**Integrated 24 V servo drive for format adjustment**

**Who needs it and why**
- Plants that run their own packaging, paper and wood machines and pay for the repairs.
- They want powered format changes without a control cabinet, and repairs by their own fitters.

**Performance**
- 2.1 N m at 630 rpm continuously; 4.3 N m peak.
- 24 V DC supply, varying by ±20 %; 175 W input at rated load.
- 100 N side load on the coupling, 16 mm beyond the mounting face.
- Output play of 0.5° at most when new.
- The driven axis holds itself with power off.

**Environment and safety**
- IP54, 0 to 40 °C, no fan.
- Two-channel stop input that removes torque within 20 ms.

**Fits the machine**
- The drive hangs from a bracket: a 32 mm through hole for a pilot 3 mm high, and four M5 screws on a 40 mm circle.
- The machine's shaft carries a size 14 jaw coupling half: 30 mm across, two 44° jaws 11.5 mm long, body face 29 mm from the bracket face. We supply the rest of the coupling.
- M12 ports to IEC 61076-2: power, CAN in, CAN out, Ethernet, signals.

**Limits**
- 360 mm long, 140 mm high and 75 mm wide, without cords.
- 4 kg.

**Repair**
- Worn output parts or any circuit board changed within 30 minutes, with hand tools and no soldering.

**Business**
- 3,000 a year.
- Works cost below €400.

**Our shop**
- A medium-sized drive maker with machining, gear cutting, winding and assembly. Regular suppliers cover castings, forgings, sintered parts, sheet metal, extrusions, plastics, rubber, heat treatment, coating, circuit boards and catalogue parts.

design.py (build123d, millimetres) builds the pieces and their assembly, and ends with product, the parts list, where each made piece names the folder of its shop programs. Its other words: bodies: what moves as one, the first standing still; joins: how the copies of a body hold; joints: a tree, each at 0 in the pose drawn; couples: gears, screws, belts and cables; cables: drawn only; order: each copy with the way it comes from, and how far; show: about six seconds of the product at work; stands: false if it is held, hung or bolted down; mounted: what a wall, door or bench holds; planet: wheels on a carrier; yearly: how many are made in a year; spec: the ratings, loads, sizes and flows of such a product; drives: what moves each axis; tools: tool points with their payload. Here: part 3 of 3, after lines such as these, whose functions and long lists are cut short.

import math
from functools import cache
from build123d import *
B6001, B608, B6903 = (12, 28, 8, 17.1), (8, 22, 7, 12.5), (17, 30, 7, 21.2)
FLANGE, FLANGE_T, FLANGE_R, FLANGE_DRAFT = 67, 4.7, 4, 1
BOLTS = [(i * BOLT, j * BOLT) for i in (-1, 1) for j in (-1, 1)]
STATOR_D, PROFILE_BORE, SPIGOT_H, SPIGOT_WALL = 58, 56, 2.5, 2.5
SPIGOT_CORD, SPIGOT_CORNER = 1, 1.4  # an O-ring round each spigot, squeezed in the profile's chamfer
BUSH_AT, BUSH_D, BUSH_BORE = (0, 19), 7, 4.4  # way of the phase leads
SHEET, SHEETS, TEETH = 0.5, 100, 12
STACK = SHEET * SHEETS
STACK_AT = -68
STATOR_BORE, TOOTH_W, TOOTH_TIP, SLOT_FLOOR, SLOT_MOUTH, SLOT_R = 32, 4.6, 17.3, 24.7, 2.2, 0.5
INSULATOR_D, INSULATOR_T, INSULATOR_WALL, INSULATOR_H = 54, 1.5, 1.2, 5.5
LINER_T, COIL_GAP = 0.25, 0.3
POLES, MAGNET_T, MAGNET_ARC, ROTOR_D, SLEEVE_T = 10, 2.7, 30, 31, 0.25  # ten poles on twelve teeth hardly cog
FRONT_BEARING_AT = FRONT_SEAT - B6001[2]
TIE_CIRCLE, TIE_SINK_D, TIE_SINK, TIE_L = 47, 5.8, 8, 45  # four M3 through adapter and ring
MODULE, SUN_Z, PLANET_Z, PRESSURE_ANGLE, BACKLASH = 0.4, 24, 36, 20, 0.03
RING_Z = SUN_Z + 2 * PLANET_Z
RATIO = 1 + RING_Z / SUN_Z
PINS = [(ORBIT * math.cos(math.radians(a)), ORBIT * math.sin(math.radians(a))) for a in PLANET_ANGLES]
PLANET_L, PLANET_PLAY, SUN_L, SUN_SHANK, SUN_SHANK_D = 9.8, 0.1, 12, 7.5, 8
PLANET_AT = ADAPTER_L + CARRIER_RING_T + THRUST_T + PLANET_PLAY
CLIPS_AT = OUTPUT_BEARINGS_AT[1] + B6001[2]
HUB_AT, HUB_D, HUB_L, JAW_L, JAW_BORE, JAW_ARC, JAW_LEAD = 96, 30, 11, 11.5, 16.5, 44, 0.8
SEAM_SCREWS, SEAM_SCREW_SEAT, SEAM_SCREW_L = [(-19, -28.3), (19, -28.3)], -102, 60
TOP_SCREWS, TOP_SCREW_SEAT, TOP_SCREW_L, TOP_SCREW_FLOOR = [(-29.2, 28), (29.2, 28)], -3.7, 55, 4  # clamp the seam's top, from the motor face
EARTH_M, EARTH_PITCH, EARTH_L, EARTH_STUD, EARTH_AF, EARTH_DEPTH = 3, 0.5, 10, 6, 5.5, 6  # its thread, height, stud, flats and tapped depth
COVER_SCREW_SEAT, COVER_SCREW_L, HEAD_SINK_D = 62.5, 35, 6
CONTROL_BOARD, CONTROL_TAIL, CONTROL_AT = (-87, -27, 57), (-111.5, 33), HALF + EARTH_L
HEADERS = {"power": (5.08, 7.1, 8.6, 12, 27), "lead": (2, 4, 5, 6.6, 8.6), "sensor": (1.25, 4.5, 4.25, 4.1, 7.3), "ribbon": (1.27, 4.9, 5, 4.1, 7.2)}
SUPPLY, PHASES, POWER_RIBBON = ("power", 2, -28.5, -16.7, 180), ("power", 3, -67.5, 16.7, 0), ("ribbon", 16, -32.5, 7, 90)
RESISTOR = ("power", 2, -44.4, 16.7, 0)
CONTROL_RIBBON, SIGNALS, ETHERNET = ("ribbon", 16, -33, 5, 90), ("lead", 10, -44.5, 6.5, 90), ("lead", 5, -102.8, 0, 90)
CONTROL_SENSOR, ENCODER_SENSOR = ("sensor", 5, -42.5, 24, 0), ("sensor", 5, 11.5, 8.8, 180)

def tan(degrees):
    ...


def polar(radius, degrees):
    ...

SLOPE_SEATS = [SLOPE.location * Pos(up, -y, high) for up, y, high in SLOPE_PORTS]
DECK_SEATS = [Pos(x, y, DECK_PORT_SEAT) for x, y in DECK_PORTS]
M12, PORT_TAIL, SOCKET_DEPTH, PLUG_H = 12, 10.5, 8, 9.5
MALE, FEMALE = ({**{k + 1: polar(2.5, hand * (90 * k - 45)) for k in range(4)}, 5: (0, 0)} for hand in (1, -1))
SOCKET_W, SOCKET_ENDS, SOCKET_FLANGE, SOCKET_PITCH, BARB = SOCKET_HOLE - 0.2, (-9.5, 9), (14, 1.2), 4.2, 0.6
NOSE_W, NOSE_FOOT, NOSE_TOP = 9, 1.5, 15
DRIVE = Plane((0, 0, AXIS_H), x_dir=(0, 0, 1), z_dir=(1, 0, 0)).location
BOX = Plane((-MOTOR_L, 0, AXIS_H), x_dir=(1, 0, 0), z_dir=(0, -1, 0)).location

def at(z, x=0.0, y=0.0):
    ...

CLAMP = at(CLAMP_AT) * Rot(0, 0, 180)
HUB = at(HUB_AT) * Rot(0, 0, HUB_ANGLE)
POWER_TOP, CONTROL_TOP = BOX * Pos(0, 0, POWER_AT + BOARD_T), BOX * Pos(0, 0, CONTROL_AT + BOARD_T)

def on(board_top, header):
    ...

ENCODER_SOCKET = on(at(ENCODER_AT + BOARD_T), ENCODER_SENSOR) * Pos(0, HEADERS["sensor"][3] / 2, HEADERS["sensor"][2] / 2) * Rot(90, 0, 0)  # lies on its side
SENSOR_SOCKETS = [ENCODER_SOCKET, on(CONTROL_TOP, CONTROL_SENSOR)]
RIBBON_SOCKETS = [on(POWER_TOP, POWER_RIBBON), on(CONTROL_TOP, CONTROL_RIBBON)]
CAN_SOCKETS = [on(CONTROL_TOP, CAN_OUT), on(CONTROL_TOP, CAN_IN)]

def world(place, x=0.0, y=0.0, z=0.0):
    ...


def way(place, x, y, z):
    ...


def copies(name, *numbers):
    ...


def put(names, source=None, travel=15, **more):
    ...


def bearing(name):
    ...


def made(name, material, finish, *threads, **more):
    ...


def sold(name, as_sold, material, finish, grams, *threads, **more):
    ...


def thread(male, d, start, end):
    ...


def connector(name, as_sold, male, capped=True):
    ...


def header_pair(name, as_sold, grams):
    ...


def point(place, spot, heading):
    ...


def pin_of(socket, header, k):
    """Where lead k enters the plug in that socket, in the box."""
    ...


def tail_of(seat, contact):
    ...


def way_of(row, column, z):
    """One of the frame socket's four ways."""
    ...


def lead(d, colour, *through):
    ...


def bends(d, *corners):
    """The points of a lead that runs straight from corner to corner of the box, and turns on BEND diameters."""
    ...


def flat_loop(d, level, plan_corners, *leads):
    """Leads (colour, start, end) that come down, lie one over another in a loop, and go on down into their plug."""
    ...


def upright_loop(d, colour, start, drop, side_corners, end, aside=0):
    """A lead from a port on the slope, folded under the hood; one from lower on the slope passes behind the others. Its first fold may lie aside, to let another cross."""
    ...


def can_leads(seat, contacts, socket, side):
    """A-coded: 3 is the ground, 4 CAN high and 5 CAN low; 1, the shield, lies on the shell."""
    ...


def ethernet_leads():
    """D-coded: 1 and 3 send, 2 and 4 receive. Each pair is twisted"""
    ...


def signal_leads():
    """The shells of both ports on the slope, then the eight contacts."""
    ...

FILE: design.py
def power_leads():
    """T-coded: 1 is +24 V and 3 is 0 V, 4 and 2 are the brake resistor. They run to the frame's socket, and from there to the power board."""
    leads = []
    for row, header, numbers, colours, pins, corners in ((-1, SUPPLY, (1, 3), ("red", "black"), (1, 0), [(-32, -27), (-62, -27), (-62, -11)]),
                                                         (1, RESISTOR, (4, 2), ("white", "grey"), (0, 1), [(-62, -2), (-62, RESISTOR[3])])):
        for column, number, colour in zip((1, -1), numbers, colours):
            end, out = way_of(row, column, NOSE_TOP), -1.3 * column
            fold = [(-45 - 0.3 * out, 85 + 1.3 * out), (-58 - 2 * out, 65.5 - 1.1 * out), (end.X, 59.5 - out)]
            leads.append(upright_loop(THICK, colour, tail_of(SLOPE_SEATS[1], MALE[number]), 8.5, fold, end, 6 * (column > 0)))
        starts, ends = [way_of(row, column, SOCKET_ENDS[0]) for column in (1, -1)], [pin_of(on(POWER_TOP, header), header, k) for k in pins]
        leads += flat_loop(THICK, 16.4, corners, *zip(colours, starts, ends))
    return leads


def encoder_lead(k):
    start, end = pin_of(ENCODER_SOCKET, ENCODER_SENSOR, k), pin_of(SENSOR_SOCKETS[1], CONTROL_SENSOR, k)
    x, z = -15 - k, 60 - k
    return lead(0.9, COLOURS[k], *bends(0.9, start, (start.X, start.Y, 19), (x, 18.5, 28), (x, 18.5, z), (-28, end.Y, z), (end.X, end.Y, z), end))


def coil_end(k, radius, end):
    """On the end turns of coil k, at the stack's front (1) or rear (-1)."""
    return *polar(radius, k * 360 / TEETH), STACK_AT + STACK / 2 + end * (STACK / 2 + INSULATOR_T + radius * tan(180 / TEETH) - TOOTH_W / 2 - 2 * COIL_GAP)


def link(first, last, radius, end):
    """The winding's wire, from coil to coil over the end turns."""
    along = lambda k, rise: (*polar(1, k * 360 / TEETH + 90), end * rise)
    over = [point(DRIVE, Vector(coil_end(k + 0.5, radius, end)) + (0, 0, 1.2 * end), along(k + 0.5, 0)) for k in range(first, last)]
    return {"d": 1.4, "finish": "copper", "through": [point(DRIVE, coil_end(first, radius, end), along(first, 0.4)), *over, point(DRIVE, coil_end(last, radius, end), along(last, -0.4))]}


def phase_lead(k, colour):
    side, z = 1 - k, (23.2, 25.1, 21.3)[k]
    x, y = BUSH_AT[0] + 1.1 * side, BUSH_AT[1] + (-0.6 if side else 1.2)
    end = pin_of(on(POWER_TOP, PHASES), PHASES, 2 - k)
    return lead(1.8, colour, point(DRIVE, coil_end(1 + 2 * k, 21.5, -1), (-0.6 * side, abs(side), -0.7)),
                *bends(1.8, (FLANGE_T + 1, x, y), (-5, x, y), (-19, -5.6, z), (end.X, -5.6, z), (end.X, end.Y, z), end))


FORWARD, BACK, OUT = [1, 0, 0], [-1, 0, 0], [0, -1, 0]
PORT_NAMES = ("CAN socket", "Ethernet socket", "CAN plug", "Signal socket", "Power plug")
PORT_SEATS = [BOX * seat for seat in DECK_SEATS + SLOPE_SEATS]
MOTOR_TORQUE, MOTOR_PEAK, MOTOR_RPM, EFFICIENCY = 0.45, 0.91, 3150, 0.95
LAMINATIONS, PLANETS = copies("Lamination", SHEETS), (1, 2, 3)
PLUGGED = {"Supply": ["Power"], "Phase": ["Power"], "Resistor": ["Power"], "Ribbon": ["Power", "Control"], "Encoder": ["Encoder", "Control"], "CAN": ["Control", "Control"], "Signal": ["Control"], "Ethernet": ["Control"]}
HEADERS_ON = [(f"{name} header-{k + 1}", f"{name} lead plug-{k + 1}", f"{board_name} board-1") for name, boards in PLUGGED.items() for k, board_name in enumerate(boards)]
COLOURS = ("white", "brown", "green", "yellow", "grey", "pink", "blue", "red")
THIN, THICK, BEND = 1.1, 2.2, 3.2  # leads of 0.14 and 1.0 mm2; their bends' radius, in diameters
GREY, DARK = "#b4b9bf paint", "#3a3a3c paint"

product = {
    "name": "Integrated servo drive 67 with planetary gearbox 52",
    "yearly": 3000,
    "pieces": {
        **made("Motor profile", "aluminium 6063-T6", "anodised aluminium"),
        **made("Front flange", "zinc", DARK),
        **made("Rear flange", "zinc", DARK),
        **made("Lamination", "electrical steel M400-50A", "steel"),
        **made("Coil insulator", "PA6-GF30 V0", "black plastic"),
        **made("Motor shaft", "alloy steel 42CrMo4", "steel"),
        **made("Rotor core", "free-cutting steel 11SMnPb30", "steel"),
        **made("Magnet holder", "brass C360", "brass"),
        **made("Front housing", "zinc", GREY),
        **made("Rear housing", "zinc", GREY),
        **made("Frame", "PA6-GF30 V0", "#26272a plastic"),
        **made("Cover", "PA6-GF30 V0", "#26272a plastic"),
        **made("Light guide", "PC", "#dcdcd8 plastic"),
        **made("Gasket", "rubber NBR", "black rubber"),
        **made("Thermal pad", "silicone", "#d9a6a0 plastic"),  # ceramic-filled silicone
        **made("Power board", "FR4", "green"),
        **made("Control board", "FR4", "green"),
        **made("Encoder board", "FR4", "green"),
        **made("Adapter", "aluminium 6061-T6", "aluminium"),
        **made("Clamp hub", "alloy steel 42CrMo4", "steel"),
        **made("Sun", "case-hardening steel 16MnCr5", "steel"),
        **made("Planet", "case-hardening steel 16MnCr5", "steel"),
        **made("Ring gear", "alloy steel 42CrMo4", "blackened steel"),
        **made("Carrier shaft", "alloy steel 42CrMo4", "steel"),
        **made("Carrier ring", "alloy steel 42CrMo4", "steel"),
        **made("Planet pin", "bearing steel 100Cr6", "ground steel"),
        **made("Thrust washer", "spring steel", "bright steel"),
        **made("Output housing", "free-cutting steel 11SMnPb30", "zinc steel"),
        **made("Bearing spacer", "free-cutting steel 11SMnPb30", "steel"),
        **made("Outer spacer", "free-cutting steel 11SMnPb30", "steel"),
        **made("Coupling hub", "aluminium 7075-T6", "aluminium"),
        **made("Spider", "TPU", "#d0202c plastic"),
        **sold("Coil", "enamelled copper winding wire 1.0, two strands, 5 turns, for a motor input of 24 V 7.2 A", "copper", "copper", 9),
        **sold("Slot liner", "aramid slot paper 0.25", "aramid paper", "#e8dfc4 plastic", 0.3),
        **sold("Rotor magnet", "neodymium arc magnet N38SH, 25 x 2.7 x 50, 30 degrees", "neodymium", "nickel", 7.3),
        **sold("Rotor sleeve", "glass-fibre sleeve 31 x 0.25 x 50", "glass-epoxy", "#c9c08a plastic", 2.2),
        "Encoder magnet": {"bought": "MAGNET 6x2.5"},  # magnetised across its diameter
        **{f"{name} bearing {ring} ring": {"bought": f"BEARING {size}"} for name, size in (("Front", 6001), ("Rear", 608), ("Input", 6903), ("Output", 6001)) for ring in ("inner", "outer")},
        **sold("Bearing circlip", "bore circlip DIN 472 28 x 1.2, groove 29.4 x 1.3", "spring steel", "blackened spring steel", 1.8, flexible=True),
        **sold("Input bearing circlip", "bore circlip DIN 472 30 x 1.2, groove 31.4 x 1.3", "spring steel", "blackened spring steel", 2, flexible=True),
        **sold("Shaft circlip", "shaft circlip DIN 471 12 x 1, groove 11.5 x 1.1", "spring steel", "blackened spring steel", 0.5, flexible=True),
        **sold("Wave spring", "wave spring washer for bearing 608, 21.6 x 17.8 x 0.3, 2.2 free, 30 N at 1.2", "spring steel", "bright steel", 0.3, flexible=True),
        **sold("Needle cup", "drawn cup needle bearing HK0509, 5 x 9 x 9", "case-hardened sheet steel", "bright steel", 1.1),
        **sold("Needles", "drawn cup needle bearing HK0509, 5 x 9 x 9", "bearing steel 100Cr6 needles in a steel cage", "bright steel", 0.9),
        **sold("Board shim", "washer 3.2 x 6 x 0.5, steel, DIN 433", "steel", "zinc steel", 0.08),
        **sold("Sealing washer", "sealing washer 3.2 x 6 x 0.5, soft aluminium", "aluminium", "aluminium", 0.03),
        **sold("Lead bush", "rubber grommet for a 7 mm hole", "rubber NBR", "black rubber", 0.2),
        **sold("Access plug", "ribbed rubber sealing plug with a head, for a 6 mm hole", "rubber NBR", "black rubber", 0.25),
        **sold("Earth standoff", "male-female hexagon standoff M3 x 10 + 6, 5.5 across flats, brass", "brass", "brass", 2.23,
               thread(True, EARTH_M, -1.5 * EARTH_PITCH, -EARTH_STUD), thread(False, EARTH_M, EARTH_L, EARTH_L - EARTH_DEPTH)),
        "Housing O-ring": {"bought": "ORING 56x1.5", "material": "rubber NBR"},
        "Front O-ring": {"bought": f"ORING {STATOR_D}x{SPIGOT_CORD}", "material": "rubber NBR"},
        "Rear O-ring": {"bought": f"ORING {PROFILE_BORE}x{SPIGOT_CORD}", "material": "rubber NBR"},
        "Dowel": {"bought": "ISO2338 2x8"},
        "Flange screw": {"bought": "ISO4762 M2.5x12", "finish": "zinc steel"},
        "Housing screw": {"bought": "ISO4762 M3x10", "finish": "zinc steel"},
        "Seam screw": {"bought": f"ISO4762 M3x{SEAM_SCREW_L}", "finish": "zinc steel"},
        "Top seam screw": {"bought": f"ISO4762 M3x{TOP_SCREW_L}", "finish": "zinc steel"},
        "Cover screw": {"bought": f"ISO4762 M3x{COVER_SCREW_L}", "finish": "zinc steel"},
        "Tie screw": {"bought": f"ISO4762 M3x{TIE_L}", "finish": "zinc steel"},
        "Gearbox bolt": {"bought": "ISO4762 M6x16", "finish": "zinc steel"},
        "Clamp screw": {"bought": "ISO4762 M4x10", "finish": "zinc steel"},
        "Encoder screw": {"bought": "ISO7045 M2.5x6"},
        "Power board screw": {"bought": "ISO7045 M3x8"},
        "Earth screw": {"bought": "ISO7045 M3x6"},
        "Control board screw": {"bought": "TAPPING 2.9x9.5"},
        **connector("CAN socket", "M12 panel socket, A-coded, 5 contacts, 60 V 4 A, screw-in M14 x 1 with O-ring, with leads on contacts and shell", False),
        **connector("Ethernet socket", "M12 panel socket, D-coded, 4 contacts, 60 V 4 A, screw-in M14 x 1 with O-ring, with leads on contacts and shell", False),
        **connector("CAN plug", "M12 panel connector, male, A-coded, 5 pins, 60 V 4 A, screw-in M14 x 1 with O-ring, with leads on contacts and shell", True),
        **connector("Signal socket", "M12 panel socket, A-coded, 8 contacts, 30 V 2 A, screw-in M14 x 1 with O-ring, with leads on contacts and shell", False, capped=False),
        **connector("Power plug", "M12 panel connector, male, T-coded, 4 pins, 63 V 12 A, screw-in M14 x 1 with O-ring, with leads on contacts and shell", True, capped=False),
        **header_pair("Supply", "5.08 pitch, 2 ways, 12 A", 2),
        **header_pair("Phase", "5.08 pitch, 3 ways, 16 A", 3),
        **header_pair("Resistor", "5.08 pitch, 2 ways, 12 A, second coding", 2),
        **header_pair("Ribbon", "1.27 pitch, 16 ways, 1.2 A", 0.6),
        **header_pair("Encoder", "1.25 pitch, 5 ways, 1 A", 0.2),
        **header_pair("CAN", "2.0 pitch, 4 ways, 2 A", 0.3),
        **header_pair("Signal", "2.0 pitch, 10 ways, 2 A", 0.7),
        **header_pair("Ethernet", "2.0 pitch, 5 ways, 2 A", 0.4),
        **sold("Frame socket", "keyed snap-in panel housing with crimp contacts, 4.2 pitch, 2 x 2 ways, 12 A", "PA66, tinned copper alloy", "#e6e2d2 plastic", 2.5),
        **sold("Power lead plug", "keyed crimp plug, 4.2 pitch, 2 x 2 ways, 12 A", "PA66, tinned copper alloy", "#e6e2d2 plastic", 2),
        **sold("Screw plug", "M12 x 1 screw plug with hexagon head", "PA6", "black plastic", 1.3, thread(True, M12, 0, -6)),
        **sold("Knurled cap", "M12 x 1 knurled screw cap", "PA6", "black plastic", 0.9, thread(False, M12, 0, -6.5)),
    },
    "bodies": {
        "frame": ["Motor profile-1"],
        "output": ["Carrier shaft-1", "Carrier ring-1", *copies("Planet pin", 3), *copies("Thrust washer", 6), *copies("Needles", 3), *copies("Output bearing inner ring", 2),
                   "Bearing spacer-1", "Shaft circlip-1", "Coupling hub-1", "Clamp screw-3", "Spider-1"],
        "rotor": ["Motor shaft-1", "Rotor core-1", *copies("Rotor magnet", POLES), "Rotor sleeve-1", "Front bearing inner ring-1", "Rear bearing inner ring-1",
                  "Magnet holder-1", "Encoder magnet-1", "Clamp hub-1", *copies("Clamp screw", 2), "Input bearing inner ring-1", "Sun-1"],
        **{f"planet {k}": [f"Planet-{k}", f"Needle cup-{k}"] for k in PLANETS},
    },
    # The bearings' outer rings slide into their seats and lie between shoulders and circlips; the rear one floats on its spring.
    # Screws go in with thread lock, the housing's seam gets flange sealant and the gears run in grease; none of these is drawn
    "joins": [
        *[[sheet, before, "press"] for before, sheet in zip(LAMINATIONS, LAMINATIONS[1:])],
        *[[sheet, "Motor profile-1", "glue"] for sheet in LAMINATIONS],
        ["Coil insulator-1", LAMINATIONS[-1], "glue"], ["Coil insulator-2", LAMINATIONS[0], "glue"],
        *[[name, "Coil insulator-1", "glue"] for name in copies("Slot liner", TEETH) + copies("Coil", TEETH)],  # the winding's varnish
        ["Rotor core-1", "Motor shaft-1", "press"],
        *[[name, "Rotor core-1", "glue"] for name in copies("Rotor magnet", POLES)],
        *[["Rotor sleeve-1", name, "glue"] for name in copies("Rotor magnet", POLES)],
        ["Front bearing inner ring-1", "Motor shaft-1", "press"], ["Rear bearing inner ring-1", "Motor shaft-1", "press"],
        ["Magnet holder-1", "Motor shaft-1", "glue"], ["Encoder magnet-1", "Magnet holder-1", "glue"],
        *[[f"{name} insert-1", f"{name}-1", "press"] for name in PORT_NAMES],  # as sold
        *[join for header, plug, board_name in HEADERS_ON for join in ([header, board_name, "solder"], [plug, header, "press"])],  # the plugs latch
        ["Frame socket-1", "Frame-1", "snap"], ["Power lead plug-1", "Frame socket-1", "press"], *[[name, "Frame-1", "press"] for name in copies("Gasket", 2)],
        ["Lead bush-1", "Rear flange-1", "press"], ["Light guide-1", "Cover-1", "glue"],
        ["Dowel-1", "Rear flange-1", "press"], ["Dowel-4", "Ring gear-1", "press"], ["Dowel-5", "Ring gear-1", "press"],
        ["Access plug-1", "Adapter-1", "press"], ["Input bearing inner ring-1", "Clamp hub-1", "press"],
        ["Sun-1", "Clamp hub-1", "press"], ["Clamp hub-1", "Motor shaft-1", "clamp"],
        *[[f"Needle cup-{k}", f"Planet-{k}", "press"] for k in PLANETS],
        *[[f"Planet pin-{k}", plate, "press"] for k in PLANETS for plate in ("Carrier shaft-1", "Carrier ring-1")],
        *[[f"Output bearing inner ring-{k}", "Carrier shaft-1", "press"] for k in (1, 2)],
        ["Coupling hub-1", "Carrier shaft-1", "clamp"], ["Spider-1", "Coupling hub-1", "press"],
    ],
    "joints": [
        {"name": "output", "type": "hinge", "on": "frame", "moves": "output", "at": world(at(CLIPS_AT - B6001[2])), "axis": FORWARD},
        {"name": "rotor", "type": "hinge", "on": "frame", "moves": "rotor", "at": world(at(FRONT_BEARING_AT)), "axis": FORWARD},
        *[{"name": f"planet {k}", "type": "hinge", "on": "output", "moves": f"planet {k}", "at": world(at(PLANET_AT + PLANET_L / 2, x, y)), "axis": FORWARD} for k, (x, y) in zip(PLANETS, PINS)],
    ],
    "couples": [
        {"follows": "rotor", "drive": "output", "ratio": RATIO, "between": ["Sun-1", "Planet-1"], "planet": True},
        *[{"follows": f"planet {k}", "drive": "output", "ratio": -RING_Z / PLANET_Z, "between": [f"Planet-{k}", "Ring gear-1"], "planet": True} for k in PLANETS],
    ],
    "drives": [{"joint": "output", "by": ["Coil-1", "Rotor magnet-1"], "rated": round(MOTOR_TORQUE * RATIO * EFFICIENCY, 1), "peak": round(MOTOR_PEAK * RATIO * EFFICIENCY, 1), "speed": MOTOR_RPM * 6 / RATIO, "brake": False}],
    "tools": [{"on": "Coupling hub-1", "at": world(at(HUB_AT + HUB_L)), "payload_kg": 10}],

    # Rails: 24 V, 7.2 A (9 A at 19.2 V, 10.3 A peak), from the power plug by two 1.0 mm2 leads, through the frame's socket, to the power board's 12.5 A fuse and its bridge;
    #   24 V, 0.5 A, through a 1 A fuse and the ribbon to the control board; 3.3 V, 0.3 A, from the control board's step-down converter, which bears 65 V.
    # Motor: 8.6 A a phase (16.8 A peak, which the controller allows for 3 s at a time), by three 0.75 mm2 leads through the bush. No brake, no fan.
    #   Three half bridges of 60 V MOSFETs, 3 milliohm when hot, with 2 milliohm shunts.
    #   Four coils a phase in series, in star; round the stator they are wound +U -U -V +V +W -W -U +U +V -V -W +W.
    #   The controller's GO line frees the bridge: after a reset, on a fault or over 32 V it falls, all six MOSFETs open, and the shaft coasts.
    # Brake chopper: by two 1.0 mm2 leads to the power plug's other two pins, for the optional 6 ohm resistor outside.
    # Encoder: 3.3 V and SSI from the control board, by five leads.
    # Stop: two 24 V inputs on the signal socket, each through an optocoupler; one shuts the gate driver down, the other blocks its pulses in gates on the control board.
    #   A resistor across each optocoupler keeps it off up to 5 V or 1 mA; from 15 V it is on.
    #   A capacitor on each channel bridges a safety output's test pulses; a stop acts within 10 ms.
    # Two inputs, two outputs and 24 V for sensors: signal socket; the last three are short-circuit-proof, each with a current limit of its own.
    # CAN in, CAN out and Ethernet: their own leads to the control board. The last drive on the bus takes a terminating plug in CAN out.
    # Functional earth: a lead from each port's shell to the control board, then the standoff, the housing and the rear flange's M3 thread;
    #   the power board's front screw joins its Y capacitors to the housing.
    # The cover's leads are about 100 long and lie in loops, so that it lifts 60 before a plug has to be pulled.
    "cables": [
        *[phase_lead(k, colour) for k, colour in enumerate(("black", "brown", "blue"))],
        *[link(k, k + 1, 19, -1) for k in range(0, TEETH, 2)],
        *[link(k - 5, k, 19 + k, 1) for k in (0, 2, 4)],
        *[link(k, k + 2, 23, -1) for k in (6, 8)],  # the star point
        *power_leads(),
        # a flat cable of 16 ways, 20 wide, drawn by its thickness
        lead(1, "grey", point(RIBBON_SOCKETS[0], (0, -HEADERS["ribbon"][2] / 2, 6.4), (0, -1, 0)), point(BOX, (-23, POWER_RIBBON[3], -4), (0, 0, 1)),
             point(BOX, (-23, CONTROL_RIBBON[3], CONTROL_AT + 1), (0, 0, 1)), point(RIBBON_SOCKETS[1], (0, -HEADERS["ribbon"][2] / 2, 6.4), (0, 1, 0))),
        *[encoder_lead(k) for k in range(ENCODER_SENSOR[1])],
        *signal_leads(), *ethernet_leads(), *can_leads(DECK_SEATS[0], FEMALE, CAN_SOCKETS[0], 1), *can_leads(DECK_SEATS[2], MALE, CAN_SOCKETS[1], -1),
    ],
    # Leads pass the bush, the frame's floor and the ports with bare crimp contacts, which then latch into their plugs.
    "order": [
        put("Motor profile-1"),
        {"group": "pack", "steps": [put(LAMINATIONS[0]), *[put(sheet, FORWARD, 2) for sheet in LAMINATIONS[1:]]]},  # in the die, as each sheet is blanked
        {"group": "stator", "steps": [
            put("@pack"), put("Coil insulator-1", FORWARD), put("Coil insulator-2", BACK), put(copies("Slot liner", TEETH), FORWARD, 60), put(copies("Coil", TEETH), in_place="wound")]},
        put("@stator", FORWARD, 80),
        {"group": "rear end", "steps": [put("Rear flange-1"), put("Rear O-ring-1", FORWARD), put("Wave spring-1", FORWARD), put("Lead bush-1", FORWARD), put("Dowel-1", BACK)]},
        put("@rear end", BACK, 20), put(copies("Flange screw", 5, 6, 7, 8), BACK),
        {"group": "encoder board", "steps": [put("Encoder board-1"), put("Encoder header-1", FORWARD), put("Encoder lead plug-1", OUT)]},
        put("@encoder board", BACK), put(copies("Encoder screw", 2), BACK),
        {"group": "housing", "steps": [
            put("Front housing-1"), put(copies("Dowel", 2, 3), BACK), put("Rear housing-1", BACK), put(copies("Sealing washer", 2), BACK), put(copies("Sealing washer", 3, 4), FORWARD),
            put(copies("Seam screw", 2), BACK, 70), put(copies("Top seam screw", 2), FORWARD, 60)]},
        put("Housing O-ring-1", BACK, 20), put("@housing", BACK, 25), put(copies("Housing screw", 4), FORWARD, 95),
        {"group": "rotor", "steps": [
            put("Motor shaft-1"), put("Rotor core-1", BACK, 80), put(copies("Rotor magnet", POLES), BACK, 80), put("Rotor sleeve-1", BACK, 80), put(bearing("Rear"), BACK)]},
        {"group": "front end", "steps": [  # a sleeve through the flange's hole takes the press on the inner ring
            put("Front flange-1"), put("Front O-ring-1", BACK), put(bearing("Front"), BACK), put("Bearing circlip-1", BACK), put("@rotor", BACK, 40),
            put("Magnet holder-1", BACK), put("Encoder magnet-1", BACK)]},
        put("@front end", FORWARD, 105), put(copies("Flange screw", 1, 2, 3, 4), FORWARD),
        {"group": "power board", "steps": [put("Power board-1"), put([header for header, _, board_name in HEADERS_ON if "Power" in board_name], OUT)]},
        put("Thermal pad-1", OUT, 60), put(copies("Board shim", 3), OUT, 60), put("@power board", OUT, 60), put(copies("Power board screw", 3), OUT, 60), put("Earth standoff-1", OUT),
        {"group": "control board", "steps": [put("Control board-1"), put([header for header, _, board_name in HEADERS_ON if "Control" in board_name], OUT)]},
        {"group": "frame", "steps": [
            put("Frame-1"), put("Gasket-1", [0, 1, 0]), put("Gasket-2", OUT), put("Frame socket-1", OUT, 25), put("@control board", OUT), put(copies("Control board screw", 4), OUT)]},
        put([plug for _, plug, board_name in HEADERS_ON if "Power" in board_name], OUT, 60),  # the frame stands beside the window, on its socket's leads
        put("@frame", OUT), put("Earth screw-1", OUT),
        {"group": "cover", "steps": [
            put("Cover-1"), put("Light guide-1", path=[way(BOX, 9, 0, -9), way(BOX, 0, 0, -30)]),
            *[put([f"{name}-1", f"{name} insert-1"], way(seat, 0, 0, 1)) for name, seat in zip(PORT_NAMES, PORT_SEATS)]]},
        put(["Power lead plug-1", *[plug for _, plug, board_name in HEADERS_ON if "Control" in board_name]], OUT),  # under the lifted cover
        put("@cover", OUT, 60), put(copies("Cover screw", 4), OUT, 50),
        *[{"group": f"planet {k}", "steps": [put(f"Planet-{k}"), put([f"Needle cup-{k}", f"Needles-{k}"], BACK)]} for k in PLANETS],
        {"group": "carrier", "steps": [
            put("Carrier shaft-1"), put(copies("Planet pin", 3), BACK), put(copies("Thrust washer", 3), BACK), *[put(f"@planet {k}", BACK) for k in PLANETS],
            put(copies("Thrust washer", 4, 5, 6), BACK), put("Carrier ring-1", BACK)]},
        {"group": "pinion", "steps": [put("Clamp hub-1"), put("Sun-1", FORWARD), put("Clamp screw-1", way(CLAMP, 0, 1, 0), 20), put("Clamp screw-2", way(CLAMP, 0, -1, 0), 20)]},
        {"group": "input", "steps": [
            put("Adapter-1"), put(bearing("Input"), FORWARD), put("Input bearing circlip-1", FORWARD), put("@pinion", BACK, 45)]},
        {"group": "gearbox", "steps": [
            put("Output housing-1"), put(["Output bearing inner ring-1", "Output bearing outer ring-1"], FORWARD, 40), put(["Bearing spacer-1", "Outer spacer-1"], FORWARD, 30),
            put(["Output bearing inner ring-2", "Output bearing outer ring-2"], FORWARD, 20), put("Bearing circlip-2", FORWARD),
            put("@carrier", BACK, 70), put("Shaft circlip-1", FORWARD, 20),
            {"group": "ring", "steps": [put("Ring gear-1"), put("Dowel-4", BACK), put("Dowel-5", FORWARD)]}, put("@ring", BACK, 25),
            put("@input", BACK, 20), put(copies("Tie screw", 4), BACK, 60)]},
        put("@gearbox", FORWARD, 30), *[put(f"Gearbox bolt-{k + 1}", path=[[-20, 0, 0], way(DRIVE, x / 2, y / 2, 0)]) for k, (x, y) in enumerate(BOLTS)], put("Access plug-1", [0, 1, 0]),
        put("Coupling hub-1", FORWARD), put("Clamp screw-3", way(HUB, 0, 1, 0), 20), put("Spider-1", FORWARD),
        put(copies("Screw plug", 2), OUT), put("Knurled cap-1", OUT),
    ],
    "show": [{"move": {"output": 90}, "seconds": 1}, {"move": {"output": 270}, "seconds": 1}, {"move": {"output": -90}, "seconds": 1.5}, {"move": {"output": 720}, "seconds": 2.5}],
    "stands": False,  # it hangs on the machine by the gearbox's face
    "mounted": ["Output housing-1"],
    "spec": {"grams": 3600, "size": [325, 125, 67], "volts": 24, "watts": 175, "ip": 54,
             "mates": [["Output housing-1", "PCD 40"]],
             "loads": [{"joint": "output", "newton_metres": 4.3}, {"on": "Coupling hub-1", "newtons": 100, "way": [0, 0, -1], "at": world(at(HUB_AT + HUB_L))}]},
}
